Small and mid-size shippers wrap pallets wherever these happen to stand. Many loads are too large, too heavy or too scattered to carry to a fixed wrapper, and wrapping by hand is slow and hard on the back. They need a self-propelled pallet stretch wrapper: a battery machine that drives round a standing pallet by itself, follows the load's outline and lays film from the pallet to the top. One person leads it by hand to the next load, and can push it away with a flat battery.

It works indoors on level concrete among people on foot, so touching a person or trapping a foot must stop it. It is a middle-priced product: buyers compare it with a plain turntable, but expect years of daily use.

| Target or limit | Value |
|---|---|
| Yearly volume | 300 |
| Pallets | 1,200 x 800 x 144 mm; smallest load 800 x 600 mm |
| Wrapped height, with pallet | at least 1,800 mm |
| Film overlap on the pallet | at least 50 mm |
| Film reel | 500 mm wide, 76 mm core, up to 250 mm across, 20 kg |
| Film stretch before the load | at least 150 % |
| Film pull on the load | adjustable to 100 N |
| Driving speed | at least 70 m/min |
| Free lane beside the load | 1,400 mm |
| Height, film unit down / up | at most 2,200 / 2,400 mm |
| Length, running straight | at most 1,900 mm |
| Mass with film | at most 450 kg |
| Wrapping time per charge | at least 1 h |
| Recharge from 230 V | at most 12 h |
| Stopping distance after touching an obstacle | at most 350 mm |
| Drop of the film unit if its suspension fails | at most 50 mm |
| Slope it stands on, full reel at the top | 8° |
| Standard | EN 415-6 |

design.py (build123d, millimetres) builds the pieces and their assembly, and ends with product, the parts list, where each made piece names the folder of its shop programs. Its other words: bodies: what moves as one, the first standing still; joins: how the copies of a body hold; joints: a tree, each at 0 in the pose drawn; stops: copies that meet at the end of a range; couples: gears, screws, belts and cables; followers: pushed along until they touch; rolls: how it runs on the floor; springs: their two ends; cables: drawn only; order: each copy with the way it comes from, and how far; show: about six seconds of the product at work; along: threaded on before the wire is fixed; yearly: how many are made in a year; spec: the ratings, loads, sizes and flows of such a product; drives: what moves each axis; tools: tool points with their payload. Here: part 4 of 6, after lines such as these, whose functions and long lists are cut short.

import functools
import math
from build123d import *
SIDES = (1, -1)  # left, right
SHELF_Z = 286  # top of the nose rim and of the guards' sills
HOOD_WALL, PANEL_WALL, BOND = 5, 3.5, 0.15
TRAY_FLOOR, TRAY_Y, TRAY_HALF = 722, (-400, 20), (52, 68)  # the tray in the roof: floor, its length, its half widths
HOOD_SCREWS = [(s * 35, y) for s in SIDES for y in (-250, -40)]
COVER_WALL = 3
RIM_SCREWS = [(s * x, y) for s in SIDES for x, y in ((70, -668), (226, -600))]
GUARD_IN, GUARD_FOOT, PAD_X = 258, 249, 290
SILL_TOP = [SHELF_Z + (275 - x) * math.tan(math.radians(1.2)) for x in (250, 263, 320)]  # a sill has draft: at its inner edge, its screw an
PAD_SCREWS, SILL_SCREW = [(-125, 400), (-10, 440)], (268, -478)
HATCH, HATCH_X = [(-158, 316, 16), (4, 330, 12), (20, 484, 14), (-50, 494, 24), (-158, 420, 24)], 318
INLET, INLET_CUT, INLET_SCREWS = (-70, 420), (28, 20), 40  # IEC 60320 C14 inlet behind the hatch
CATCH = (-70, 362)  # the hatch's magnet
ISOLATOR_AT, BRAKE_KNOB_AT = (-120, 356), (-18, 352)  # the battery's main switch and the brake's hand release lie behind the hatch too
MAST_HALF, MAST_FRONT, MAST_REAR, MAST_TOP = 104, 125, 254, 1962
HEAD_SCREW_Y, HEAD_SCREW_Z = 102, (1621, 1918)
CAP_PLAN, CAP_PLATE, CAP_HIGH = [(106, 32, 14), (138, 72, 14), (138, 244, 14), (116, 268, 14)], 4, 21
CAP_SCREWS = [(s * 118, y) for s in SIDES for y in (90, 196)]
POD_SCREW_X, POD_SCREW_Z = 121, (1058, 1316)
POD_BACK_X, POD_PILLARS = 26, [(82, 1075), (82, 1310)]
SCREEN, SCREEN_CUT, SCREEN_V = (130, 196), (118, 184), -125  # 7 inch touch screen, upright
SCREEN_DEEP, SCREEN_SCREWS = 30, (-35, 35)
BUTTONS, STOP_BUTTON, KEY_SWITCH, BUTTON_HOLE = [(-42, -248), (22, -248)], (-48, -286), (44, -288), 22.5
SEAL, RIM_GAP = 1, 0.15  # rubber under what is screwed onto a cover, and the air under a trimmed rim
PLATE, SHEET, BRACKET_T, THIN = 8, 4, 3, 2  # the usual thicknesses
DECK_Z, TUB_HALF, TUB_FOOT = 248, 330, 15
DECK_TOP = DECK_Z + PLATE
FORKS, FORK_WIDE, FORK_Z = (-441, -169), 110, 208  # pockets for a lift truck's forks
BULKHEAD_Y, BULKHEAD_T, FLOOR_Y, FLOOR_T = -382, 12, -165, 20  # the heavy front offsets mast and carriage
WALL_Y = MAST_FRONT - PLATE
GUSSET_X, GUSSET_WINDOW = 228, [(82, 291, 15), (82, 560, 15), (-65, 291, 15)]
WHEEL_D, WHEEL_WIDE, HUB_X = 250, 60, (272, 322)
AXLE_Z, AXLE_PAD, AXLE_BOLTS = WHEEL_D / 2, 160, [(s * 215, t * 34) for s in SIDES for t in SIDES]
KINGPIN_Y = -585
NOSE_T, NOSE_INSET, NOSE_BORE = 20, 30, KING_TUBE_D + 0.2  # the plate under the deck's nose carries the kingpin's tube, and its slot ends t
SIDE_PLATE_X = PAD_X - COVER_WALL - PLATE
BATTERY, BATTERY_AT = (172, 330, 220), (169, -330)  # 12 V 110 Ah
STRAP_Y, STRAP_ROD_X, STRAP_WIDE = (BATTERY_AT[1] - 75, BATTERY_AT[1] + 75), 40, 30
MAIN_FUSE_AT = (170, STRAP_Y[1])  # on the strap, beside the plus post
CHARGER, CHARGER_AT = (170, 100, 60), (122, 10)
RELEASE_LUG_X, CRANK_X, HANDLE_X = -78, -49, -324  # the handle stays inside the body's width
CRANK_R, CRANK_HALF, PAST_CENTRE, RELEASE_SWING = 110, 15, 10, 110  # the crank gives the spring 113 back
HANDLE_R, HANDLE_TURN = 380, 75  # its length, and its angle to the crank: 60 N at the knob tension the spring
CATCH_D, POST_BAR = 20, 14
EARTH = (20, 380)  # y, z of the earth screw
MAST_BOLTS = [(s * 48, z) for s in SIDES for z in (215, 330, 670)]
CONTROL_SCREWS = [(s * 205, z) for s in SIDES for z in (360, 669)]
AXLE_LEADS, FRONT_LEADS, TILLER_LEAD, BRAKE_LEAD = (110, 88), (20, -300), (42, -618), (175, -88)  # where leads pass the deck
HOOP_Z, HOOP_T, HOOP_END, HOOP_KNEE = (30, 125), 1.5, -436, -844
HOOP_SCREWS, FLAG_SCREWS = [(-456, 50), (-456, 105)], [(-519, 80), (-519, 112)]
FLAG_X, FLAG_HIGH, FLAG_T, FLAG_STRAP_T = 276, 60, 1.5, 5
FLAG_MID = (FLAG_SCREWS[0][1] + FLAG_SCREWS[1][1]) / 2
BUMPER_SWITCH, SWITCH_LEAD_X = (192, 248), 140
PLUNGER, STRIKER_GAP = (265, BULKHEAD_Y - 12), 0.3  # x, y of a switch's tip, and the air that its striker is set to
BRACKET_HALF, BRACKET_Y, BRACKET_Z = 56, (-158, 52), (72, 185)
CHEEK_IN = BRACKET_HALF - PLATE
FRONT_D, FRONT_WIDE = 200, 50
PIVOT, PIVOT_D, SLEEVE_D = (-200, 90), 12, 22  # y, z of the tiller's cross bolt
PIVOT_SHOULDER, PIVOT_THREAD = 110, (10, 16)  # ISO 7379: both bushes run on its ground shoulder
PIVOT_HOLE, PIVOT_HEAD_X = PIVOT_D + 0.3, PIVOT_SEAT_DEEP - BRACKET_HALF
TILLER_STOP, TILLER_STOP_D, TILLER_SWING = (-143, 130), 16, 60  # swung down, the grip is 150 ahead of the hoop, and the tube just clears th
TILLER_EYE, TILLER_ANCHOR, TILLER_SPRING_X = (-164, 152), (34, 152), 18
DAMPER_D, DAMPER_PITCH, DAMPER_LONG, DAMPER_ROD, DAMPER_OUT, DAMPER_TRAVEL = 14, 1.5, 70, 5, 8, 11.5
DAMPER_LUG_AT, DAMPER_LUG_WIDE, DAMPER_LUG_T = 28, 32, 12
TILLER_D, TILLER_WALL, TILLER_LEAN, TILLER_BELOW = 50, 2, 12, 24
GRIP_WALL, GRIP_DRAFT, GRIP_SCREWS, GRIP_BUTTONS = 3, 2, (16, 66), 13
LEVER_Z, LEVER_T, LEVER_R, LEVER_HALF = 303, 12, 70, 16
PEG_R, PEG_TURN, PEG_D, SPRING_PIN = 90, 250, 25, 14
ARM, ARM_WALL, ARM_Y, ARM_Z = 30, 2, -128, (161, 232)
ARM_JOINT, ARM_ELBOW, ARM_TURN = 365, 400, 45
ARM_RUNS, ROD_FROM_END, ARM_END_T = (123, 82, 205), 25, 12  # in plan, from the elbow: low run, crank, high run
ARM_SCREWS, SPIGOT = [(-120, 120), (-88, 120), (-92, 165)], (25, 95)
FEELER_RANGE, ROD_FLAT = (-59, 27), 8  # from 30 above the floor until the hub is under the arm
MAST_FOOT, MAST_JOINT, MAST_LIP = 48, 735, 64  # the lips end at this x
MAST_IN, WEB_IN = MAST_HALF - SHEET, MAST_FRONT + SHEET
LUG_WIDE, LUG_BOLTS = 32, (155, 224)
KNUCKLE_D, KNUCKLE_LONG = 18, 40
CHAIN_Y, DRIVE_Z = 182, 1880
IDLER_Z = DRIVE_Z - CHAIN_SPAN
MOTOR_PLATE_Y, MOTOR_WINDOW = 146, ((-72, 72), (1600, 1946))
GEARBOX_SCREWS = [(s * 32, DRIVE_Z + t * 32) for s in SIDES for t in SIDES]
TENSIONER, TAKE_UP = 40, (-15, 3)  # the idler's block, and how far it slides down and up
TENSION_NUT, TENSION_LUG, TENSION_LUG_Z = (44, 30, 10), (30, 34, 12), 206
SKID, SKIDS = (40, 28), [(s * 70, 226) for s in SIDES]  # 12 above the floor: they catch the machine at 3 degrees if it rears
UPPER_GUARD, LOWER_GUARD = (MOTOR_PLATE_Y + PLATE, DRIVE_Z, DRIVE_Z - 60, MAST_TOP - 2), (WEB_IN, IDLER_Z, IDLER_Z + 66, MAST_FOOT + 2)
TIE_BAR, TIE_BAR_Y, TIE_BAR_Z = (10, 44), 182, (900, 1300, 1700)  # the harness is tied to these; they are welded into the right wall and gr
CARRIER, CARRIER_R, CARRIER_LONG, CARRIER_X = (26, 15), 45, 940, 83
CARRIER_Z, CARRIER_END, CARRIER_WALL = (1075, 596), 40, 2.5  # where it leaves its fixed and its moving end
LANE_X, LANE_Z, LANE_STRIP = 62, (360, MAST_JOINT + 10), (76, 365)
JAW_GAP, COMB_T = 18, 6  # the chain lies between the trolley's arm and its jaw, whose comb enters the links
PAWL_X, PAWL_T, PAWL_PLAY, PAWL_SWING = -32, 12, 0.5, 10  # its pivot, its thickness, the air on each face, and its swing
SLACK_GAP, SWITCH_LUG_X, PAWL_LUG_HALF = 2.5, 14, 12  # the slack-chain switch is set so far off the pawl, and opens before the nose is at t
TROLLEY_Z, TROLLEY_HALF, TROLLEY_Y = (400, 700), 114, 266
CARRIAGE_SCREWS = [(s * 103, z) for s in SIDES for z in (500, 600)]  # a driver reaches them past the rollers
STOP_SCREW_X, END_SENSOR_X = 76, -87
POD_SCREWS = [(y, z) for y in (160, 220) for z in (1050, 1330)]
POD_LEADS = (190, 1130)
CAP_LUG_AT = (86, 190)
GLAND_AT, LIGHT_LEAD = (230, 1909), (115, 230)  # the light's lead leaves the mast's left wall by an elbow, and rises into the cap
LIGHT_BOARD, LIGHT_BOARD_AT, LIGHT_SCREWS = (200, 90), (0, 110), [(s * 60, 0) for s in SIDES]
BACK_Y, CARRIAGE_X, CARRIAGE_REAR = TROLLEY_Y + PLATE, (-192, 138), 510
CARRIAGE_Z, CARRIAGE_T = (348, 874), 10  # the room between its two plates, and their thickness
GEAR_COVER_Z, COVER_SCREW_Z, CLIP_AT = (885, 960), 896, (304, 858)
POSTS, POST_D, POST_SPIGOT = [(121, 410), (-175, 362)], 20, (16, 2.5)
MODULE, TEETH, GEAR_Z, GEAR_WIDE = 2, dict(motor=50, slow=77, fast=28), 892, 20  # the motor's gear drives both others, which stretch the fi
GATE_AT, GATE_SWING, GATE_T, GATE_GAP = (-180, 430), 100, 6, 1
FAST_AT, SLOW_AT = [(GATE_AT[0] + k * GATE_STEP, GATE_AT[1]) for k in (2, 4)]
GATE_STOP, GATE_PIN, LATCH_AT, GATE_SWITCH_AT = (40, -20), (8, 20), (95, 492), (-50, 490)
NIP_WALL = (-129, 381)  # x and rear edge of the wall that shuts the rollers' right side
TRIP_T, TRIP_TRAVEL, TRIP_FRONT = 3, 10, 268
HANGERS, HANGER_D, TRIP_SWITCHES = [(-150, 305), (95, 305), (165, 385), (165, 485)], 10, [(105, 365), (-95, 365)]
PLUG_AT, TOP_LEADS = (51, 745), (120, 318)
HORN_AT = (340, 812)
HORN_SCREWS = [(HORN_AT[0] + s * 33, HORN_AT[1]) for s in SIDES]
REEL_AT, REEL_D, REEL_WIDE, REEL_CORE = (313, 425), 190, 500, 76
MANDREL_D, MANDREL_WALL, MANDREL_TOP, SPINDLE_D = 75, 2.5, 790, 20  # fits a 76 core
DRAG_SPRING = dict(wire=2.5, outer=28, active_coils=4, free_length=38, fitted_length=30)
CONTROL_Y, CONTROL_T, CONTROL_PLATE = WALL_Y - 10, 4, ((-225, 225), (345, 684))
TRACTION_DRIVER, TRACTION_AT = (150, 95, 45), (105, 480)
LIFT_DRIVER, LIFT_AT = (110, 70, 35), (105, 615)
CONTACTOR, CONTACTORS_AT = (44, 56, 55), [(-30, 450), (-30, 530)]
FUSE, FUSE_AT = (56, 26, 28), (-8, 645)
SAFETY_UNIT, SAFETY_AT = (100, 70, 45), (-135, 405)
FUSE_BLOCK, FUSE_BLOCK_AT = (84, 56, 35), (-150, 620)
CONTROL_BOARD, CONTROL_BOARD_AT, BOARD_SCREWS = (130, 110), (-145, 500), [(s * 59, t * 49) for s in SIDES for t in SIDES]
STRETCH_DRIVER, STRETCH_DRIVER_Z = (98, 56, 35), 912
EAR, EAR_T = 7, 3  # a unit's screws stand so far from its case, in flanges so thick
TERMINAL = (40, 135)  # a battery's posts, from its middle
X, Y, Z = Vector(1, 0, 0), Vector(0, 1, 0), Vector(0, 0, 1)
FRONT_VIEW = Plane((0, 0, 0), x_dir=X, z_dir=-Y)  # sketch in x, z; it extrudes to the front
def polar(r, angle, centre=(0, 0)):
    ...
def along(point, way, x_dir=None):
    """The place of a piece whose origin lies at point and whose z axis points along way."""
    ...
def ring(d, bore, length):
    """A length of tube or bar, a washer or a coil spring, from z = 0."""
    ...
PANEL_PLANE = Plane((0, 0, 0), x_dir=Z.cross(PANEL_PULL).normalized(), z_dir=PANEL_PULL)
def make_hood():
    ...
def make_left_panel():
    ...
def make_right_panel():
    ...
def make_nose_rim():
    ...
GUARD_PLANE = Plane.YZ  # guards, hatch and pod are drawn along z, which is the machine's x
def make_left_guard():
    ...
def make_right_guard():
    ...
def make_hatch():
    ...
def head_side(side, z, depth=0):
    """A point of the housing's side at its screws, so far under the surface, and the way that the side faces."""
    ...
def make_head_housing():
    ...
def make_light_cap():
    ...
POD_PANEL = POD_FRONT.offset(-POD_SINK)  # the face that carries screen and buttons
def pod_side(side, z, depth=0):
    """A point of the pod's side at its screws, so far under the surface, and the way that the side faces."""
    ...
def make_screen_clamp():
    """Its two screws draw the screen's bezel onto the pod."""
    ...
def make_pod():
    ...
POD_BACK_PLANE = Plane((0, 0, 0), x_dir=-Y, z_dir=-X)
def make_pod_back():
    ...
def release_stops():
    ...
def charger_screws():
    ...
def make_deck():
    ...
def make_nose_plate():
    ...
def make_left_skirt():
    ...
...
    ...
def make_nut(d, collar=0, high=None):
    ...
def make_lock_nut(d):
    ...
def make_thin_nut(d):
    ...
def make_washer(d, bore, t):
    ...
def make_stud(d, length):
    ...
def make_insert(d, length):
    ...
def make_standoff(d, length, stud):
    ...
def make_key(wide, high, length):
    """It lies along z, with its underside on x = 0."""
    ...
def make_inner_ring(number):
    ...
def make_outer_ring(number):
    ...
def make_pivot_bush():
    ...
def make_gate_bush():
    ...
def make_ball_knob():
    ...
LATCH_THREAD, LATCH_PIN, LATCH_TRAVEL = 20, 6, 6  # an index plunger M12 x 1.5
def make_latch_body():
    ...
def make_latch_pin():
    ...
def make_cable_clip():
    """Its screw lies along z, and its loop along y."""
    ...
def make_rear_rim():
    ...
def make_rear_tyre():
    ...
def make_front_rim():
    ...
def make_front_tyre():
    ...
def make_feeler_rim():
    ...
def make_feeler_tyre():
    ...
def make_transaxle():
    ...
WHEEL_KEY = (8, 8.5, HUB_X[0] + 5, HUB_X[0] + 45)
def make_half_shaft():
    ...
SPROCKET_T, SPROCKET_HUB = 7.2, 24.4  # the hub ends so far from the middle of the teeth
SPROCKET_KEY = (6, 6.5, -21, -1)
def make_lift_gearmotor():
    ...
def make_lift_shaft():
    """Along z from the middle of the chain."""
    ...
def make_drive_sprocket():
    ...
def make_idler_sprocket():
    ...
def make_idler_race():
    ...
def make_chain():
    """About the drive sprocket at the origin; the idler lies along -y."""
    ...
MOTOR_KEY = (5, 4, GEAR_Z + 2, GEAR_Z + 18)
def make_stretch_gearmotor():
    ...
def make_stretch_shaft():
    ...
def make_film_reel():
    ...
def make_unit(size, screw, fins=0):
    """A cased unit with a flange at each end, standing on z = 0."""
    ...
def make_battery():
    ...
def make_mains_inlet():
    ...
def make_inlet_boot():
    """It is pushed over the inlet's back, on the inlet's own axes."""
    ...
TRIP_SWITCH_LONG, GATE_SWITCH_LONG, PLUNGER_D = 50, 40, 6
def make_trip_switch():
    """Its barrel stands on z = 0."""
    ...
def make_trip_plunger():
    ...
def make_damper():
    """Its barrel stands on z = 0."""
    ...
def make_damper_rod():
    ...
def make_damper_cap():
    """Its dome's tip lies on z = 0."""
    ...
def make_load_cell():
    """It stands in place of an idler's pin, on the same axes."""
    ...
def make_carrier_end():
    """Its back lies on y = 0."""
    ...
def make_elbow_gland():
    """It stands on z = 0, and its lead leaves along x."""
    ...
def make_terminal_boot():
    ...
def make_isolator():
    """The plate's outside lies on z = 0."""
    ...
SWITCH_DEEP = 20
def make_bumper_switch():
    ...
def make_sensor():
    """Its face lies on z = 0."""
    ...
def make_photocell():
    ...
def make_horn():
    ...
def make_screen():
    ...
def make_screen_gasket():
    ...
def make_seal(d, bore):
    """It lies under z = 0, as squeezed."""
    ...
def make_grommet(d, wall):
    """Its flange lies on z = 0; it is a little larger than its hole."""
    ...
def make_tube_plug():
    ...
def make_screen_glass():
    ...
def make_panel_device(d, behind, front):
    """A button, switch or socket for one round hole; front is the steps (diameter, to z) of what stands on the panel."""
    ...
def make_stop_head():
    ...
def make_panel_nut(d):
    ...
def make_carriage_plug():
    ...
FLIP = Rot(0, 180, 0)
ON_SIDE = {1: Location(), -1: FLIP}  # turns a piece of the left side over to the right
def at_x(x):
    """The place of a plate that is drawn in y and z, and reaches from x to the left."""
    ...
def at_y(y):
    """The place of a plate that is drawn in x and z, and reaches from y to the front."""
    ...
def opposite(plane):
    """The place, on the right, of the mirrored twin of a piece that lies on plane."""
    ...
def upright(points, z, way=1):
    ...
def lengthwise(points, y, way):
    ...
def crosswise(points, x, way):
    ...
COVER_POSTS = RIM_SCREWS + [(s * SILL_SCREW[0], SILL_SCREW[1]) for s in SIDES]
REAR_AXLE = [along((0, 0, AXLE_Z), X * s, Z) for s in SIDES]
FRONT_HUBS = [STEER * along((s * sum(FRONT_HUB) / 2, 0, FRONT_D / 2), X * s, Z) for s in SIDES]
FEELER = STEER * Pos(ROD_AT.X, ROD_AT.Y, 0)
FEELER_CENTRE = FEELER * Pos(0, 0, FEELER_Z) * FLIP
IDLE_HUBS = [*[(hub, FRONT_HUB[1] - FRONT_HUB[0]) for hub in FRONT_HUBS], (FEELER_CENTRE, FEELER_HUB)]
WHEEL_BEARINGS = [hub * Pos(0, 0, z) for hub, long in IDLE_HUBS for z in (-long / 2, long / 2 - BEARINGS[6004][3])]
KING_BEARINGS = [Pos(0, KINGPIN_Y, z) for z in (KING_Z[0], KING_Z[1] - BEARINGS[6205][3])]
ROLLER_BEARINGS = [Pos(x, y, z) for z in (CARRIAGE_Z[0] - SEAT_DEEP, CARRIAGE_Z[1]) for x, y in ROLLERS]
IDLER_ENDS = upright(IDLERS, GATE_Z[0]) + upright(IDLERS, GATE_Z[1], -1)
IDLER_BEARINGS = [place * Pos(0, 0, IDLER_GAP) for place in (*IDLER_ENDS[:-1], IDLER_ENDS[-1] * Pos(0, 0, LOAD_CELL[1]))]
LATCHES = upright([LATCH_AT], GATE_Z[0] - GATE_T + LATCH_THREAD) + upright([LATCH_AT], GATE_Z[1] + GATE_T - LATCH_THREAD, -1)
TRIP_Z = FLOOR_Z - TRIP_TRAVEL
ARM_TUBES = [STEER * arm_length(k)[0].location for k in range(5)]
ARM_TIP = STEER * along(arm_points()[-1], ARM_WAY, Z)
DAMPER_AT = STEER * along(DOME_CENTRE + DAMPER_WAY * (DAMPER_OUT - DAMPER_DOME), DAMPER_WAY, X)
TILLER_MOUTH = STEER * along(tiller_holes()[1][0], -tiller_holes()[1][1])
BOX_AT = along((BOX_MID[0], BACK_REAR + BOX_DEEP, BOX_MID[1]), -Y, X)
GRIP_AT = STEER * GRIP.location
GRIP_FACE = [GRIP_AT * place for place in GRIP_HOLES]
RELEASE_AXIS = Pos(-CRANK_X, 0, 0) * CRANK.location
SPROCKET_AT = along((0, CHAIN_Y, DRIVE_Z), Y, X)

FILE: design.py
IDLER_AT = along((0, CHAIN_Y, IDLER_Z), Y, -X)
GEARS = {name: Pos(*at, 0) * Rot(0, 0, GEAR_TURN[name]) for name, at in (("slow", SLOW_AT), ("fast", FAST_AT), ("motor", MOTOR_AT))}
ROLLER_AXES = [GEARS["slow"], GEARS["fast"]]
CONTROL_FACE = CONTROL_Y - CONTROL_T
BATTERY_Z = DECK_TOP + THIN
BATTERIES = [Pos(s * BATTERY_AT[0], BATTERY_AT[1], BATTERY_Z) * Rot(0, 0, 90 - 90 * s) for s in SIDES]
STRAP_Z = BATTERY_Z + BATTERY[2]
CAP_Z = MAST_TOP + CAP_PLATE
LIGHT_PILLARS = [(x + LIGHT_BOARD_AT[0], y + LIGHT_BOARD_AT[1]) for x, y in LIGHT_SCREWS]
KNUCKLE_Y = MAST_FRONT - KNUCKLE_D / 2
JOINT_BOLTS = [(s * (MAST_HALF + LUG_WIDE / 2 + 2), y) for s in SIDES for y in LUG_BOLTS]
SCREEN_AT = POD_PANEL.location * Pos(0, SCREEN_V, SEAL)
PANEL_DEVICES = [POD_PANEL.location * Pos(*at, SEAL) for at in (*BUTTONS, STOP_BUTTON, KEY_SWITCH)]
HEAD_SCREWS = [head_side(s, z, -SEAL) for s in SIDES for z in HEAD_SCREW_Z]
POD_SIDE_SCREWS = [pod_side(s, z, -SEAL) for s in SIDES for z in POD_SCREW_Z]
PLUG_PLACE = along((PLUG_AT[0], TROLLEY_Y + PLATE, PLUG_AT[1]), -Y, X)
REEL = Pos(*REEL_AT, 0)
SPINDLE_TOP = CARRIAGE_Z[0] + SPINDLE_LONG
UNDER_CARRIAGE = Pos(0, 0, FLOOR_Z)
JAW_BOLTS = [(y, CLAMP_Z) for y in CLAMP_SCREWS]
SLACK_SWITCH = along((PAWL_X + PAWL_BOSS + SLACK_GAP + TRIP_TRAVEL, PAWL_Y, PAWL_PINS[1][1]), X, Y)
LIFT_STOPS = [(s * STOP_SCREW_X, z) for z in LIFT_STOP_Z for s in SIDES]
SENSOR_NUTS = [*[along((END_SENSOR_X, y, z), way, Z) for y, way in ((MAST_REAR, Y), (MAST_REAR - SHEET, -Y)) for z in END_SENSOR_Z], *upright([corner_sensor()], DECK_TOP), *upright([corner_sensor()], DECK_Z, -1)]
INLET_AT = along((SIDE_PLATE_X + PLATE, *INLET), X, Y)
ISOLATOR, BRAKE_KNOB = crosswise([ISOLATOR_AT, BRAKE_KNOB_AT], SIDE_PLATE_X + PLATE, 1)
BRAKE_KNOB_DEEP = 30


def spring_place(ends):
    return along(ends[0], ends[1] - ends[0])


if __name__ == "__main__":
    assembly = Compound(children=[
        Pos(0, 0, DECK_Z) * make_deck(),  # Deck
        at_x(TUB_HALF) * make_left_skirt(),  # Left skirt
        at_x(-TUB_HALF - PLATE) * make_right_skirt(),  # Right skirt
        *[Pos(0, y, 0) * make_fork_channel() for y in FORKS],  # Fork channel
        at_y(BULKHEAD_Y + BULKHEAD_T) * make_bulkhead(),  # Bulkhead
        Pos(0, 0, TUB_FOOT) * make_floor_plate(),  # Floor plate
        at_y(MAST_FRONT) * make_rear_wall(),  # Rear wall
        *[at_x(x) * make_gusset() for x in (GUSSET_X, -GUSSET_X - PLATE)],  # Gusset
        *[Pos(x, 0, 0) * make_axle_hanger() for x, _ in AXLE_BOLTS[::2]],  # Axle hanger
        Pos(0, KINGPIN_Y, 0) * make_kingpin_tube(),  # Kingpin tube
        Pos(0, KINGPIN_Y, DECK_TOP) * make_kingpin_nut(),  # Kingpin nut
        Pos(0, 0, DECK_Z - NOSE_T) * make_nose_plate(),  # Nose plate
        *[place * make_nut(10) for place in lengthwise(MAST_BOLTS, WALL_Y, -1)],  # Mast nut
        at_x(SIDE_PLATE_X) * make_inlet_plate(),  # Inlet plate
        at_x(-SIDE_PLATE_X - PLATE) * make_release_plate(),  # Release plate
        at_x(RELEASE_LUG_X) * make_release_lug(),  # Release lug
        *[place * make_post() for place in upright(COVER_POSTS, DECK_TOP) + crosswise(release_stops(), RELEASE_LUG_X + PLATE, 1)],  # Post
        along((SIDE_PLATE_X + PLATE, *CATCH), X) * make_catch_post(),  # Catch post
        Location() * make_hood_bridge(),  # Hood bridge
        *[place * make_nut(6) for place in upright(HOOD_SCREWS, TRAY_FLOOR - HOOD_WALL - SHEET, -1)],  # Hood nut
        *[Pos(0, 0, -THIN) * place * make_battery_tray() for place in BATTERIES],  # Battery tray

        Location() * make_transaxle(),  # Transaxle
        *[place * make_half_shaft() for place in REAR_AXLE],  # Half shaft
        *[place * make_cap_screw(10, 35) for place in upright(AXLE_BOLTS, AXLE_PAD - 12, -1)],  # Axle screw
        *[place * make_lock_nut(10) for place in upright(AXLE_BOLTS, AXLE_PAD + PLATE)],  # Axle nut
        *[place * Pos(WHEEL_KEY[1], 0, sum(WHEEL_KEY[2:]) / 2) * make_key(8, 7, 40) for place in REAR_AXLE],  # Wheel key
        *[place * Pos(0, 0, sum(HUB_X) / 2) * make_rear_rim() for place in REAR_AXLE],  # Rear rim
        *[place * Pos(0, 0, sum(HUB_X) / 2) * make_rear_tyre() for place in REAR_AXLE],  # Rear tyre
        *[place * Pos(0, 0, HUB_X[1]) * make_washer(37, 13, 3) for place in REAR_AXLE],  # Wheel washer
        *[place * Pos(0, 0, HUB_X[1] + 3) * make_hex_bolt(12, 25) for place in REAR_AXLE],  # Wheel bolt

        Location() * make_bumper_hoop(),  # Bumper hoop
        *[at_x(s * (TUB_HALF - HOOP_T - SHEET / 2) - SHEET / 2) * make_hoop_clamp() for s in SIDES],  # Hoop clamp
        *[place * make_button_screw(6, 12) for s in SIDES for place in crosswise(HOOP_SCREWS, s * (TUB_HALF - HOOP_T - SHEET), -s)],  # Hoop screw
        *[Pos(0, 0, FLAG_MID) * ON_SIDE[s] * make_bumper_flag() for s in SIDES],  # Bumper flag
        *[at_x(s * (TUB_HALF + FLAG_STRAP_T / 2) - FLAG_STRAP_T / 2) * make_flag_strap() for s in SIDES],  # Flag strap
        *[place * make_button_screw(5, 8) for s in SIDES for place in crosswise(FLAG_SCREWS, s * (TUB_HALF - HOOP_T - FLAG_T), -s)],  # Flag screw
        *[along((s * (PLUNGER[0] + STRIKER_GAP + HEX_HEAD[5]), PLUNGER[1], FLAG_MID), X * -s, Z) * make_hex_bolt(5, 16) for s in SIDES],  # Striker
        *[along((s * (FLAG_X + t * FLAG_T / 2), PLUNGER[1], FLAG_MID), X * s * t, Z) * make_thin_nut(5) for s in SIDES for t in (-1, 1)],  # Striker nut
        *[along((0, BULKHEAD_Y, FLAG_MID), -Y, X * s) * make_bumper_switch() for s in SIDES],  # Bumper switch
        *[place * make_cap_screw(4, 25) for place in lengthwise(switch_screws(), BULKHEAD_Y - SWITCH_DEEP, -1)],  # Switch screw

        STEER * at_x(CHEEK_IN) * make_left_cheek(),  # Left cheek
        STEER * at_x(-BRACKET_HALF) * make_right_cheek(),  # Right cheek
        STEER * Pos(0, 0, BRACKET_Z[1] - PLATE) * make_bracket_top(),  # Bracket top
        *[STEER * place * make_cross_bar() for place in crosswise([TILLER_STOP, TILLER_ANCHOR], -CHEEK_IN, 1)],  # Cross bar
        STEER * along((0, 0, FRONT_D / 2), X) * make_front_axle(),  # Front axle
        STEER * make_kingpin(),  # Kingpin
        *[place * make_inner_ring(6205) for place in KING_BEARINGS],  # Kingpin bearing inner
        *[place * make_outer_ring(6205) for place in KING_BEARINGS],  # Kingpin bearing outer
        STEER * make_kingpin_sleeve(),  # Kingpin sleeve
        STEER * Pos(*polar(PEG_R, PEG_TURN), BRACKET_Z[1] - PLATE) * make_steering_peg(),  # Steering peg
        STEER * make_steering_hub(),  # Steering hub
        STEER * Pos(KINGPIN_KEY[1], 0, sum(KINGPIN_KEY[2:]) / 2) * make_key(6, 6, 28),  # Kingpin key
        STEER * Pos(0, 0, LEVER_Z) * make_steering_lever(),  # Steering lever
        *[place * make_spring_post() for place in (STEER * Pos(-LEVER_R, 0, LEVER_Z), CRANK.location * Pos(CRANK_R, 0, 0))],  # Spring post
        *[place * make_washer(24, 8.4, 2) for place in (STEER * Pos(0, 0, LEVER_Z + LEVER_T), SPROCKET_AT * Pos(0, 0, SPROCKET_T / 2))],  # End washer
        *[place * make_cap_screw(8, 16) for place in (STEER * Pos(0, 0, LEVER_Z + LEVER_T + 2), SPROCKET_AT * Pos(0, 0, SPROCKET_T / 2 + 2))],  # End screw
        spring_place(STEER_SPRING_ENDS) * make_steering_spring(),  # Steering spring
        RELEASE_AXIS * make_release_shaft(),  # Release shaft
        CRANK.location * make_release_crank(),  # Release crank
        CRANK.location * Pos(0, 0, -HUB_LONG) * make_release_hub(),  # Release hub
        CRANK.location * along((0, -HUB_D / 2, -HUB_LONG / 2), Y) * ring(HUB_PIN, 0.6 * HUB_PIN, HUB_D),  # Hub pin
        RELEASE_AXIS * along(Z * HANDLE_X, HANDLE_WAY) * make_release_handle(),  # Release handle
        RELEASE_AXIS * along(Z * HANDLE_X + HANDLE_WAY * (HANDLE_R - 1), HANDLE_WAY) * make_ball_knob(),  # Ball knob
        *[place * make_front_rim() for place in FRONT_HUBS],  # Front rim
        *[place * make_front_tyre() for place in FRONT_HUBS],  # Front tyre
        *[place * make_inner_ring(6004) for place in WHEEL_BEARINGS],  # Wheel bearing inner
        *[place * make_outer_ring(6004) for place in WHEEL_BEARINGS],  # Wheel bearing outer
        *[place * make_front_spacer() for place in FRONT_HUBS],  # Front spacer
        FEELER_CENTRE * make_feeler_spacer(),  # Feeler spacer
        *[hub * Pos(0, 0, long / 2) * make_wheel_cap() for hub, long in IDLE_HUBS],  # Wheel cap
        *[hub * Pos(0, 0, long / 2 + 4) * make_cap_screw(10, 20) for hub, long in IDLE_HUBS],  # Wheel screw

        STEER * make_tiller_tube(),  # Tiller tube
        STEER * along((0, *PIVOT), X) * make_pivot_sleeve(),  # Pivot sleeve
        STEER * at_x(-PLATE / 2) * make_tiller_lug(),  # Tiller lug
        *[STEER * plane.location * make_handle_loop() for plane in loop_planes()],  # Handle loop
        *[STEER * along((s * SLEEVE_HALF, *PIVOT), X * s) * make_pivot_bush() for s in SIDES],  # Pivot bush
        STEER * along((PIVOT_HEAD_X, *PIVOT), -X) * make_pivot_bolt(),  # Pivot bolt
        STEER * along((PIVOT_HEAD_X + PIVOT_SHOULDER, *PIVOT), X) * make_washer(20, 10.5, 2),  # Pivot washer
        STEER * along((PIVOT_HEAD_X + PIVOT_SHOULDER + 2, *PIVOT), X) * make_lock_nut(10),  # Pivot nut
        STEER * along((33, *TILLER_EYE), X) * make_cap_screw(8, 45),  # Spring screw
        STEER * along((-PLATE / 2, *TILLER_EYE), -X) * make_nut(8),  # Spring nut
        spring_place(TILLER_SPRING_ENDS) * make_tiller_spring(),  # Tiller spring
        DAMPER_AT * Pos(0, 0, DAMPER_LUG_AT) * make_damper_lug(),  # Damper lug
        DAMPER_AT * make_damper(),  # Damper
        DAMPER_AT * make_damper_rod(),  # Damper rod
        DAMPER_AT * Pos(0, 0, -DAMPER_OUT) * make_damper_cap(),  # Damper cap
        DAMPER_AT * Pos(0, 0, DAMPER_LUG_AT + DAMPER_LUG_T) * make_thin_nut(DAMPER_D),  # Damper nut
        STEER * along(TILLER_START, TILLER_WAY) * make_tube_plug(),  # Tiller plug
        TILLER_MOUTH * make_grommet(12, TILLER_WALL),  # Tiller grommet
        GRIP_AT * make_switch_head(),  # Switch head
        GRIP_AT * make_switch_head_base(),  # Switch head base
        *[GRIP_AT * along((0, -28, s), -Y) * make_cap_screw(5, 60) for s in GRIP_SCREWS],  # Grip screw
        *[GRIP_AT * along((0, TILLER_D / 2 + 0.2, s), -Y) * make_insert(5, 6) for s in GRIP_SCREWS],  # Grip insert
        *[place * make_panel_device(12, 22, [(16, 2), (10, 4)]) for place in GRIP_FACE],  # Drive button
        *[place * Pos(0, 0, -GRIP_WALL - 3) * make_panel_nut(12) for place in GRIP_FACE],  # Drive button nut

        STEER * at_x(-BRACKET_HALF - PLATE) * make_arm_foot(),  # Arm foot
        *[STEER * place * make_cap_screw(8, 16) for place in crosswise(ARM_SCREWS, -BRACKET_HALF - PLATE, -1)],  # Arm screw
        ARM_TUBES[0] * make_inner_arm(),  # Inner arm
        ARM_TUBES[1] * make_arm_elbow(),  # Arm elbow
        ARM_TUBES[2] * make_low_arm(),  # Low arm
        ARM_TUBES[3] * make_arm_crank(),  # Arm crank
        ARM_TUBES[4] * make_high_arm(),  # High arm
        ARM_TUBES[1] * Pos(SPIGOT_IN - SPIGOT[1], 0, ARM / 2 - ARM_WALL - SPIGOT[0] / 2) * make_arm_spigot(),  # Arm spigot
        ARM_TUBES[1] * Pos(-ARM_PIN, 0, ARM / 2) * make_button_screw(8, 25),  # Elbow screw
        ARM_TIP * make_arm_end(),  # Arm end
        ARM_TIP * Pos(0, 0, 30 + ROD_FLAT - ROD_FROM_END) * make_set_screw(10, 30),  # Clamp screw
        FEELER * Rot(0, 0, 180 + ARM_TURN) * make_feeler_rod(),  # Feeler rod
        FEELER_CENTRE * make_feeler_rim(),  # Feeler rim
        FEELER_CENTRE * make_feeler_tyre(),  # Feeler tyre

        Location() * make_mast_foot(),  # Mast foot
        Pos(0, 0, MAST_FOOT - PLATE) * make_mast_base(),  # Mast base
        *[place * make_skid() for place in upright(SKIDS, MAST_FOOT - PLATE - SKID[1])],  # Skid
        *[place * make_cap_screw(8, 25) for place in upright(SKIDS, MAST_FOOT - PLATE - SKID[1] + SKID_SUNK, -1)],  # Skid screw
        *[place * make_washer(24, 8.4, 2) for place in upright(SKIDS, MAST_FOOT - PLATE - SKID[1] + SKID_SUNK)],  # Skid washer
        Location() * make_mast(),  # Mast
        *[Pos(s * MAST_HALF, 0, MAST_JOINT + t * PLATE / 2) * ON_SIDE[s] * make_mast_lug() for t in (-1, 1) for s in SIDES],  # Mast lug
        *[along((k * (KNUCKLE_LONG + 1) - KNUCKLE_LONG / 2, KNUCKLE_Y, MAST_JOINT), X) * make_hinge_knuckle() for k in (-1, 1)],  # Hinge knuckle
        along((-KNUCKLE_LONG / 2, KNUCKLE_Y, MAST_JOINT), X) * make_hinge_eye(),  # Hinge eye
        along((-60, KNUCKLE_Y, MAST_JOINT), X) * ring(10, 6, 120),  # Hinge pin
        *[place * make_cap_screw(10, 30) for place in upright(JOINT_BOLTS, MAST_JOINT + PLATE)],  # Joint screw
        *[place * make_lock_nut(10) for place in upright(JOINT_BOLTS, MAST_JOINT - PLATE, -1)],  # Joint nut
        *[place * make_cap_screw(10, 25) for place in lengthwise(MAST_BOLTS, WEB_IN, 1)],  # Mast screw
        at_y(MOTOR_PLATE_Y + PLATE) * make_motor_plate(),  # Motor plate
        *[Pos(0, 0, z) * ON_SIDE[s] * make_housing_lug() for s in SIDES for z in HEAD_SCREW_Z],  # Housing lug
        *[Pos(0, CAP_LUG_AT[1], MAST_TOP - PLATE / 2) * ON_SIDE[s] * Pos(0, 0, -PLATE / 2) * make_cap_lug() for s in SIDES],  # Cap lug
        *[along((-MAST_HALF, TIE_BAR_Y, z), X) * make_tie_bar() for z in TIE_BAR_Z],  # Tie bar
        *[at_x(LANE_X) * Pos(WEB_IN, z) * make_lane_strip() for z in LANE_Z],  # Lane strip
        at_y(PAWL_Y) * make_lower_rack(),  # Lower rack
        at_y(PAWL_Y) * make_upper_rack(),  # Upper rack
        along((MAST_HALF, *GLAND_AT), X, Z) * make_elbow_gland(),  # Elbow gland
        Pos(0, TENSIONER_Y, IDLER_Z) * make_tensioner(),  # Tensioner
        at_y(MAST_FRONT) * Pos(0, IDLER_Z) * make_tensioner_nut(),  # Tensioner nut
        Pos(0, 0, TENSION_LUG_Z) * make_tension_lug(),  # Tension lug
        Pos(0, TENSIONER_Y, IDLER_Z + TENSIONER / 2 + 80) * make_hex_bolt(8, 80),  # Tension screw
        IDLER_AT * make_idler_race(),  # Idler race
        IDLER_AT * make_idler_sprocket(),  # Idler sprocket
        IDLER_AT * Pos(0, 0, 9) * make_cap_screw(12, 80),  # Idler screw
        Location() * make_lift_gearmotor(),  # Lift gearmotor
        SPROCKET_AT * make_lift_shaft(),  # Lift shaft

        *[place * make_cap_screw(6, 20) for place in lengthwise(GEARBOX_SCREWS, MOTOR_PLATE_Y + PLATE, 1)],  # Gearbox screw
        SPROCKET_AT * Pos(SPROCKET_KEY[1], 0, sum(SPROCKET_KEY[2:]) / 2) * make_key(6, 6, 20),  # Sprocket key
        SPROCKET_AT * make_drive_sprocket(),  # Drive sprocket
        along((0, CHAIN_Y, DRIVE_Z), -Y, X) * make_chain(),  # Chain
        Location() * make_upper_chain_guard(),  # Upper chain guard
        Location() * make_lower_chain_guard(),  # Lower chain guard
        Location() * make_upper_chain_shield(),  # Upper chain shield
        Location() * make_lower_chain_shield(),  # Lower chain shield
        *[place * make_button_screw(4, 6) for at in (UPPER_GUARD, LOWER_GUARD) for place in lengthwise(shield_screws(at), at[0] + THIN, 1)],  # Shield screw
        *[place * make_button_screw(4, 6) for y, z, *_ in (UPPER_GUARD, LOWER_GUARD) for place in lengthwise(chain_guard_screws(z), y + THIN, 1)],  # Chain guard screw
        *[place * make_cap_screw(8, 12) for place in lengthwise(LIFT_STOPS, MAST_REAR, 1)],  # Stop screw
        *[place * make_nut(8) for place in lengthwise(LIFT_STOPS, MAST_REAR - SHEET, -1)],  # Stop nut
        *[place * make_sensor() for place in lengthwise([(END_SENSOR_X, z) for z in END_SENSOR_Z], TROLLEY_Y - 2, 1)],  # End sensor
        Pos(*corner_sensor(), LEVER_Z - 2) * make_sensor(),  # Corner sensor
        *[place * make_thin_nut(8) for place in SENSOR_NUTS],  # Sensor nut

        at_y(BACK_Y) * make_trolley_plate(),  # Trolley plate
        *[Pos(0, 0, z) * ON_SIDE[s] * make_slider() for s in SIDES for z in SLIDER_Z],  # Slider
        *[place * make_cap_screw(6, 30) for place in lengthwise(SLIDER_SCREWS, BACK_Y, 1)],  # Slider screw
        at_y(TROLLEY_Y) * Pos(*PAWL_PINS[0]) * make_pawl_block(),  # Pawl block
        at_y(PAWL_FRONT + PAWL_T) * make_pawl(),  # Pawl
        *[place * make_pawl_pin() for place in lengthwise(PAWL_PINS, TROLLEY_Y, -1)],  # Pawl pin
        *[place * make_sunk_screw(6, 20) for place in lengthwise(PAWL_PINS, BACK_Y, 1)],  # Pawl screw
        Pos(PAWL_SPRING_ENDS[1]) * make_spring_lug(),  # Spring lug
        spring_place(PAWL_SPRING_ENDS) * make_pawl_spring(),  # Pawl spring
        at_x(SWITCH_LUG_X) * Pos(PAWL_Y, PAWL_PINS[1][1]) * make_switch_lug(),  # Switch lug
        SLACK_SWITCH * make_trip_switch(),  # Slack switch
        SLACK_SWITCH * make_trip_plunger(),  # Slack plunger
        along((SWITCH_LUG_X, PAWL_Y, PAWL_PINS[1][1]), -X, Y) * make_thin_nut(12),  # Slack switch nut
        at_x(ARM_X) * make_chain_arm(),  # Chain arm
        at_x(JAW_X - PLATE) * make_chain_jaw(),  # Chain jaw
        at_y(CHAIN_Y + COMB_T / 2) * make_jaw_comb(),  # Jaw comb
        *[place * ring(10, 6.4, JAW_GAP) for place in crosswise(JAW_BOLTS, JAW_X, 1)],  # Jaw spacer
        *[place * make_cap_screw(6, 35) for place in crosswise(JAW_BOLTS, JAW_X - PLATE, -1)],  # Jaw screw
        Location() * make_carrier_arm(),  # Carrier arm
        *[Pos(CARRIER_X, CARRIER_Y[k], CARRIER_Z[k]) * Rot(0, 0, 180 * k) * make_carrier_end() for k in (0, 1)],  # Carrier end
        *[place * make_button_screw(4, 6) for k, s in enumerate(SIDES) for place in lengthwise(carrier_screws(k), CARRIER_Y[k] + s * CARRIER_WALL, s)],  # Carrier screw
        at_y(BACK_REAR) * make_carriage_back(),  # Carriage back
        *[place * make_cap_screw(8, 16) for place in lengthwise(CARRIAGE_SCREWS, BACK_REAR, 1)],  # Carriage screw
        UNDER_CARRIAGE * make_carriage_floor(),  # Carriage floor
        at_x(CARRIAGE_X[1] - SHEET) * make_carriage_side(),  # Carriage side
        at_x(NIP_WALL[0]) * make_nip_wall(),  # Nip wall
        *[place * make_carriage_post() for place in upright(POSTS, CARRIAGE_Z[0])],  # Carriage post
        Pos(0, 0, CARRIAGE_Z[1]) * make_carriage_top(),  # Carriage top
        *[place * make_button_screw(5, 20) for place in lengthwise(EDGE_SCREWS, BACK_Y, -1)],  # Back screw
        *[place * make_sunk_screw(6, 20) for place in upright(POSTS, FLOOR_Z, -1)],  # Post foot screw
        *[place * make_button_screw(6, 20) for place in upright(POSTS, TOP_Z + BRACKET_T)],  # Post screw
        Pos(0, 0, TRIP_Z - TRIP_T) * make_trip_plate(),  # Trip plate
        *[place * make_hanger_pin() for place in upright(HANGERS, TRIP_Z)],  # Hanger pin
        *[place * make_button_screw(5, 12) for place in upright(HANGERS, TRIP_Z - TRIP_T, -1)],  # Hanger screw
        *[place * make_trip_switch() for place in upright(TRIP_SWITCHES, FLOOR_Z)],  # Trip switch
        *[place * make_trip_plunger() for place in upright(TRIP_SWITCHES, FLOOR_Z)],  # Trip plunger
        *[place * make_stud(12, GATE_SWITCH_LONG) for place in upright([GATE_SWITCH_AT], CARRIAGE_Z[1], -1)],  # Gate switch
        *[place * make_thin_nut(12) for place in (*upright(TRIP_SWITCHES, CARRIAGE_Z[0]), Pos(*GATE_SWITCH_AT, TOP_Z), BRAKE_KNOB * Pos(0, 0, -PLATE) * FLIP)],  # Switch nut
        *[place * make_inner_ring(6903) for place in ROLLER_BEARINGS],  # Roller bearing inner
        *[place * make_outer_ring(6903) for place in ROLLER_BEARINGS],  # Roller bearing outer
        *[place * Pos(0, 0, ROLLER_Z[0]) * make_roller_tube() for place in ROLLER_AXES],  # Roller tube
        *[place * Pos(0, 0, ROLLER_Z[0]) * make_roller_sleeve() for place in ROLLER_AXES],  # Roller sleeve
        *[place * Pos(0, 0, ROLLER_Z[0]) * FLIP * make_lower_stub() for place in ROLLER_AXES],  # Lower stub
        *[place * Pos(0, 0, ROLLER_Z[1]) * make_upper_stub() for place in ROLLER_AXES],  # Upper stub
        Pos(*MOTOR_AT, 0) * make_stretch_gearmotor(),  # Stretch gearmotor
        GEARS["motor"] * make_stretch_shaft(),  # Stretch shaft
        *[place * make_cap_screw(5, 20) for place in upright(MOTOR_SCREWS, TOP_Z)],  # Motor screw
        *[place * Pos(MOTOR_KEY[1], 0, sum(MOTOR_KEY[2:]) / 2) * make_key(5, 5, 16) for place in GEARS.values()],  # Gear key
        GEARS["slow"] * Pos(0, 0, GEAR_Z) * make_slow_gear(),  # Slow gear
        GEARS["fast"] * Pos(0, 0, GEAR_Z) * make_fast_gear(),  # Fast gear
        GEARS["motor"] * Pos(0, 0, GEAR_Z) * make_motor_gear(),  # Motor gear
        *[place * Pos(0, 0, GEAR_Z + GEAR_WIDE) * make_washer(20, 5.3, 1.5) for place in GEARS.values()],  # Gear washer
        *[place * Pos(0, 0, GEAR_Z + GEAR_WIDE + 1.5) * make_cap_screw(5, 12) for place in GEARS.values()],  # Gear screw
        Pos(0, 0, GATE_Z[0] - GATE_T) * make_lower_gate_arm(),  # Lower gate arm
        Pos(0, 0, GATE_Z[1]) * make_upper_gate_arm(),  # Upper gate arm
        Pos(0, 0, GATE_Z[0]) * make_gate_sheet(),  # Gate sheet
        *[Pos(*GATE_AT, z) * FLIP * make_gate_bush() for z in (GATE_Z[0] - GATE_T, GATE_Z[1])],  # Gate bush
        *[Pos(*GATE_AT, z) * make_dowel(*GATE_PIN) for z in (FLOOR_Z, TOP_Z - GATE_PIN[1])],  # Gate pin
        Pos(*polar(*GATE_STOP, GATE_AT), GATE_Z[0] - GATE_T) * FLIP * make_cap_screw(6, GATE_T),  # Gate stop
        Pos(*GATE_SWITCH_AT, GATE_Z[1]) * ring(GATE_MAGNET[0], 0, GATE_MAGNET[1]),  # Gate magnet
        *[place * make_latch_body() for place in LATCHES],  # Latch body
        *[place * make_latch_pin() for place in LATCHES],  # Latch pin
        *[place * Pos(0, 0, GATE_T - LATCH_THREAD) * make_thin_nut(12) for place in LATCHES],  # Latch nut
        *[place * Pos(0, 0, IDLER_GAP) * make_idler_roller() for place in IDLER_ENDS[:3]],  # Idler roller
        IDLER_ENDS[3] * Pos(0, 0, IDLER_GAP) * make_sensing_roller(),  # Sensing roller
        *[place * make_inner_ring(6001) for place in IDLER_BEARINGS],  # Idler bearing inner
        *[place * make_outer_ring(6001) for place in IDLER_BEARINGS],  # Idler bearing outer
        *[place * make_idler_pin() for place in IDLER_ENDS[:-1]],  # Idler pin
        IDLER_ENDS[-1] * make_load_cell(),  # Load cell
        *[place * Pos(0, 0, -GATE_T) * FLIP * make_sunk_screw(6, 16) for place in IDLER_ENDS],  # Idler pin screw
        *[Pos(*at, TOP_Z) * Rot(0, 0, 90 - 90 * s) * make_cover_bracket() for s, at in zip(SIDES, POSTS)],  # Cover bracket
        along((*GEAR_COVER_AT, GEAR_COVER_Z[1]), -Z, X) * make_gear_cover(),  # Gear cover
        *[along((GEAR_COVER_AT[0] + s * GEAR_COVER[0] / 2, y, COVER_SCREW_Z), X * s) * make_button_screw(5, 6) for s, (_, y) in zip(SIDES, POSTS)],  # Gear cover screw
        along((CARRIAGE_X[1] - SHEET, *CLIP_AT), -X, Y) * make_cable_clip(),  # Cable clip
        along((CARRIAGE_X[1], *CLIP_AT), X) * make_button_screw(5, 12),  # Clip screw
        along((CARRIAGE_X[1] - SHEET - 2.4, *CLIP_AT), -X, Z) * make_nut(5),  # Clip nut
        along((BOX_MID[0], BACK_REAR, STRETCH_DRIVER_Z), Y, Z) * make_unit(STRETCH_DRIVER, 4, 8),  # Stretch driver
        *[place * make_cap_screw(4, 10) for place in lengthwise(STRETCH_DRIVER_SCREWS, BACK_REAR + EAR_T, 1)],  # Stretch driver screw
        *[place * make_standoff(4, BOX_DEEP - THIN, 8) for place in lengthwise(BOX_PILLARS, BACK_REAR, 1)],  # Box pillar
        BOX_AT * make_driver_box(),  # Driver box
        *[place * make_grommet(22, THIN) for place in (BOX_AT * along(BOX_MOUTH, X), along((NIP_WALL[0] + SHEET, *BOX_LEADS), X))],  # Box grommet
        *[place * make_button_screw(4, 8) for place in lengthwise(BOX_PILLARS, BACK_REAR + BOX_DEEP, 1)],  # Box screw
        along((PHOTOCELL_SCREWS[0][0], BACK_Y, sum(z for _, z in PHOTOCELL_SCREWS) / 2), -Y, X) * make_photocell(),  # Photocell
        *[place * make_cap_screw(3, 20) for place in lengthwise(PHOTOCELL_SCREWS, BACK_Y - 14, -1)],  # Photocell screw
        along((CARRIAGE_X[1] - SHEET, *HORN_AT), -X, Y) * make_horn(),  # Horn
        *[place * make_cap_screw(3, 6) for place in crosswise(HORN_SCREWS, CARRIAGE_X[1] - SHEET - 2, -1)],  # Horn screw
        PLUG_PLACE * make_panel_device(20, 22, [(26, 3), (19, 8)]),  # Carriage socket
        PLUG_PLACE * Pos(0, 0, -PLATE - 5) * make_panel_nut(20),  # Socket nut
        PLUG_PLACE * make_carriage_plug(),  # Carriage plug
        REEL * Pos(0, 0, CARRIAGE_Z[0]) * make_reel_spindle(),  # Reel spindle
        REEL * UNDER_CARRIAGE * FLIP * make_sunk_screw(10, 25),  # Foot screw
        REEL * Pos(0, 0, SPINDLE_TOP + 2.5) * make_cap_screw(10, 20),  # Spindle screw
        REEL * Pos(0, 0, CARRIAGE_Z[0]) * make_drag_washer(),  # Drag washer
        REEL * Pos(0, 0, SEAT_Z) * make_reel_seat(),  # Reel seat
        REEL * Pos(0, 0, REEL_Z) * make_mandrel_tube(),  # Mandrel tube
        REEL * Pos(0, 0, MANDREL_TOP + 4) * FLIP * make_mandrel_bush(),  # Mandrel bush
        REEL * Pos(0, 0, MANDREL_TOP + 4) * make_washer(37, 21, 3),  # Thrust washer
        REEL * Pos(0, 0, SPINDLE_TOP - DRAG_SPRING["fitted_length"]) * make_drag_spring(),  # Drag spring
        REEL * Pos(0, 0, SPINDLE_TOP) * make_washer(30, 10.5, 2.5),  # Spindle washer
        REEL * Pos(0, 0, REEL_Z) * make_film_reel(),  # Film reel

        *[place * make_battery() for place in BATTERIES],  # Battery
        *[place * make_terminal_boot() for battery in BATTERIES for place in (battery * Pos(TERMINAL[0], s * TERMINAL[1], BATTERY[2]) for s in SIDES)],  # Terminal boot
        Pos(0, 0, STRAP_Z) * make_battery_strap(),  # Battery strap
        Pos(*MAIN_FUSE_AT, STRAP_Z + PLATE) * make_unit(FUSE, 4),  # Main fuse
        *[Pos(STRAP_ROD_X, y, DECK_Z + 250) * make_stud(8, 250) for y in STRAP_Y],  # Strap rod
        *[Pos(STRAP_ROD_X, y, DECK_TOP) * make_nut(8) for y in STRAP_Y],  # Rod nut
        *[Pos(STRAP_ROD_X, y, STRAP_Z + PLATE) * make_lock_nut(8) for y in STRAP_Y],  # Strap nut
        Pos(*CHARGER_AT, DECK_TOP) * make_unit(CHARGER, 5, 14),  # Charger
        *[place * make_cap_screw(5, 10) for place in upright(charger_screws(), DECK_TOP + EAR_T)],  # Charger screw
        INLET_AT * make_mains_inlet(),  # Mains inlet
        INLET_AT * make_inlet_boot(),  # Inlet boot
        ISOLATOR * make_isolator(),  # Isolator
        BRAKE_KNOB * make_panel_device(12, BRAKE_KNOB_DEEP, [(18, 3), (8, 8), (22, 22)]),  # Brake knob
        along((SIDE_PLATE_X, *EARTH), -X) * make_washer(10, 5.3, 1),  # Earth washer
        along((SIDE_PLATE_X - 1, *EARTH), -X) * make_cap_screw(5, 8),  # Earth screw
        *[place * make_button_screw(3, 10) for place in crosswise([(INLET[0] + s * INLET_SCREWS / 2, INLET[1]) for s in SIDES], SIDE_PLATE_X + PLATE + 3, 1)],  # Inlet screw
        at_y(CONTROL_Y) * make_control_plate(),  # Control plate
        at_y(CONTROL_FACE) * Pos(*WALL_LEADS, 0) * make_grommet(40, CONTROL_T),  # Harness grommet
        *[place * make_grommet(36, SHEET) for place in lengthwise([WALL_LEADS], WEB_IN, 1)],  # Mast grommet
        *[place * make_grommet(26, PLATE) for place in upright([AXLE_LEADS, FRONT_LEADS], DECK_TOP) + crosswise([POD_LEADS], MAST_HALF + SHEET, 1)],  # Wide grommet
        *[place * make_grommet(14, PLATE) for place in upright([TILLER_LEAD, BRAKE_LEAD], DECK_TOP)],  # Lead grommet
        *[place * make_grommet(14, BULKHEAD_T) for place in lengthwise([(s * SWITCH_LEAD_X, FLAG_MID) for s in SIDES], BULKHEAD_Y, -1)],  # Bulkhead grommet
        *[place * make_grommet(9, PLATE) for place in lengthwise([PHOTOCELL_LEAD], BACK_Y, -1) + upright([TOP_LEADS], TOP_Z)],  # Small grommet
        *[place * ring(12, 6.4, WALL_Y - CONTROL_Y) for place in lengthwise(CONTROL_SCREWS, CONTROL_Y, 1)],  # Plate spacer
        *[place * make_cap_screw(6, 20) for place in lengthwise(CONTROL_SCREWS, CONTROL_FACE, -1)],  # Plate screw
        at_y(CONTROL_FACE) * Pos(*TRACTION_AT, 0) * make_unit(TRACTION_DRIVER, 4, 12),  # Traction driver
        at_y(CONTROL_FACE) * Pos(*LIFT_AT, 0) * make_unit(LIFT_DRIVER, 4, 9),  # Lift driver
        *[at_y(CONTROL_FACE) * Pos(*at, 0) * make_unit(CONTACTOR, 4) for at in CONTACTORS_AT],  # Contactor
        at_y(CONTROL_FACE) * Pos(*SAFETY_AT, 0) * make_unit(SAFETY_UNIT, 4),  # Safety controller
        at_y(CONTROL_FACE) * Pos(*FUSE_AT, 0) * make_unit(FUSE, 4),  # Traction fuse
        at_y(CONTROL_FACE) * Pos(*FUSE_BLOCK_AT, 0) * make_unit(FUSE_BLOCK, 4),  # Fuse block
        *[place * make_cap_screw(4, 8) for place in lengthwise(UNIT_SCREWS, CONTROL_FACE - EAR_T, -1) + upright(unit_screws(FUSE, MAIN_FUSE_AT), STRAP_Z + PLATE + EAR_T)],  # Unit screw
        *[place * make_standoff(3, 8, 6) for place in lengthwise(BOARD_PILLARS, CONTROL_FACE, -1) + upright(LIGHT_PILLARS, CAP_Z)],  # Board pillar
        at_y(CONTROL_FACE - 8) * Pos(*CONTROL_BOARD_AT, 0) * make_control_board(),  # Control board
        Pos(*LIGHT_BOARD_AT, CAP_Z + 8) * make_light_board(),  # Light board
        *[place * make_button_screw(3, 6) for place in lengthwise(BOARD_PILLARS, CONTROL_FACE - 9.6, -1) + upright(LIGHT_PILLARS, CAP_Z + 9.6)],  # Board screw

        Location() * make_nose_rim(),  # Nose rim
        GUARD_PLANE.location * make_left_guard(),  # Left guard
        opposite(GUARD_PLANE) * make_right_guard(),  # Right guard
        *[place * make_button_screw(5, 12) for place in upright(RIM_SCREWS, SHELF_Z) + upright(COVER_POSTS[len(RIM_SCREWS):], SILL_TOP[1])],  # Sill screw
        *[place * make_button_screw(5, 10) for s in SIDES for place in crosswise(PAD_SCREWS, s * PAD_X, s)],  # Guard screw
        GUARD_PLANE.location * make_hatch(),  # Hatch
        along((HATCH_X - COVER_WALL, *CATCH), -X) * ring(CATCH_D, 0, 5),  # Hatch magnet
        Location() * make_hood(),  # Hood
        PANEL_PLANE.location * make_left_panel(),  # Left panel
        opposite(PANEL_PLANE) * make_right_panel(),  # Right panel
        *[place * make_washer(18, 6.4, 1.6) for place in upright(HOOD_SCREWS, TRAY_FLOOR)],  # Hood washer
        *[place * make_button_screw(6, 16) for place in upright(HOOD_SCREWS, TRAY_FLOOR + 1.6)],  # Hood screw
        FRONT_VIEW.location * make_head_housing(),  # Head housing
        *[along(*place) * make_button_screw(5, 12) for place in HEAD_SCREWS],  # Housing screw
        *[along(*place) * make_seal(10, 5.2) for place in HEAD_SCREWS],  # Housing seal
        Pos(0, 0, MAST_TOP) * make_cap_plate(),  # Cap plate
        *[place * make_button_screw(6, 12) for place in upright([(s * CAP_LUG_AT[0], CAP_LUG_AT[1]) for s in SIDES], CAP_Z)],  # Cap plate screw
        Pos(*LIGHT_LEAD, CAP_Z) * make_grommet(14, CAP_PLATE),  # Cap grommet
        *[place * ring(8, 4.3, CAP_HIGH - COVER_WALL) for place in upright(CAP_SCREWS, CAP_Z)],  # Cap spacer
        Pos(0, 0, CAP_Z) * make_light_cap(),  # Light cap
        *[place * make_button_screw(4, 25) for place in upright(CAP_SCREWS, CAP_Z + CAP_HIGH)],  # Light cap screw
        Location() * make_pod_plate(),  # Pod plate
        *[place * make_button_screw(4, 8) for place in crosswise(POD_SCREWS, MAST_HALF + SHEET, 1)],  # Pod plate screw
        *[place * make_standoff(4, MAST_HALF - POD_BACK_X - COVER_WALL, 8) for place in crosswise(POD_PILLARS, MAST_HALF, -1)],  # Pod pillar
        POD_BACK_PLANE.location * make_pod_back(),  # Pod back
        GUARD_PLANE.location * make_pod(),  # Pod
        *[place * make_button_screw(4, 8) for place in [along(*p) for p in POD_SIDE_SCREWS] + crosswise(POD_PILLARS, POD_BACK_X, -1)],  # Pod screw
        *[along(*place) * make_seal(9, 4.2) for place in POD_SIDE_SCREWS],  # Pod seal
        *[place * make_seal(29, 22.2) for place in PANEL_DEVICES],  # Button seal
        SCREEN_AT * make_screen_gasket(),  # Screen gasket
        SCREEN_AT * make_screen(),  # Screen
        SCREEN_AT * make_screen_glass(),  # Screen glass
        SCREEN_AT * make_screen_clamp(),  # Screen clamp
        *[SCREEN_AT * place * make_cap_screw(4, 8) for place in upright([(x, 0) for x in SCREEN_SCREWS], -SCREEN_DEEP - THIN, -1)],  # Screen screw
        PANEL_DEVICES[0] * make_panel_device(22, 44, [(29, 9), (22, 14)]),  # Halt button
        PANEL_DEVICES[1] * make_panel_device(22, 44, [(29, 9), (22, 11)]),  # Start button
        PANEL_DEVICES[2] * make_panel_device(22, 47, [(44, 2), (29, 11)]),  # Stop button
        PANEL_DEVICES[2] * make_stop_head(),  # Stop button head
        PANEL_DEVICES[3] * make_panel_device(22, 44, [(29, 9), (18, 13)]),  # Key switch
        *[place * make_panel_nut(22) for place in (*[device * Pos(0, 0, -SEAL - COVER_WALL - 5.5) for device in PANEL_DEVICES], ISOLATOR)],  # Panel nut
    ])


# ================================================================ product
STEEL, ALUMINIUM, ACETAL = "mild steel S235", "aluminium 6061-T6", "acetal (POM)"
GREY, SLATE, BLUE, BLACK, ZINC = "#6f7073 paint", "#4b555f paint", "#0d4a9b paint", "#1b1c1e paint", "zinc steel"
BLACK_PLASTIC, BLUE_PLASTIC, YELLOW_PLASTIC = "#232427 plastic", "#0d4a9b plastic", "#f6c500 plastic"

def copies(names):
    """'Deck, Pin*2, Pin-5, Pin*3-4' as a list of copies."""
    found = []
    for name in names.split(", "):
        piece, _, count = name.partition("*")
        first, _, last = count.rpartition("-")
        found += [f"{piece}-{k}" for k in range(int(first or 1), int(last) + 1)] if count else [name if name[-1].isdigit() else name + "-1"]
    return found


def made(names, material, finish, **more):
    return {name: {"folder": name.lower().replace(" ", "_"), "material": material, "finish": finish, **more} for name in names.split(", ")}


def bought(names, what, material=None, finish=None, grams=None, threads=None):
    facts = {"bought": what, "material": material, "finish": finish, "grams": grams, "threads": threads}
    return {name: {k: v for k, v in facts.items() if v} for name in names.split(", ")}
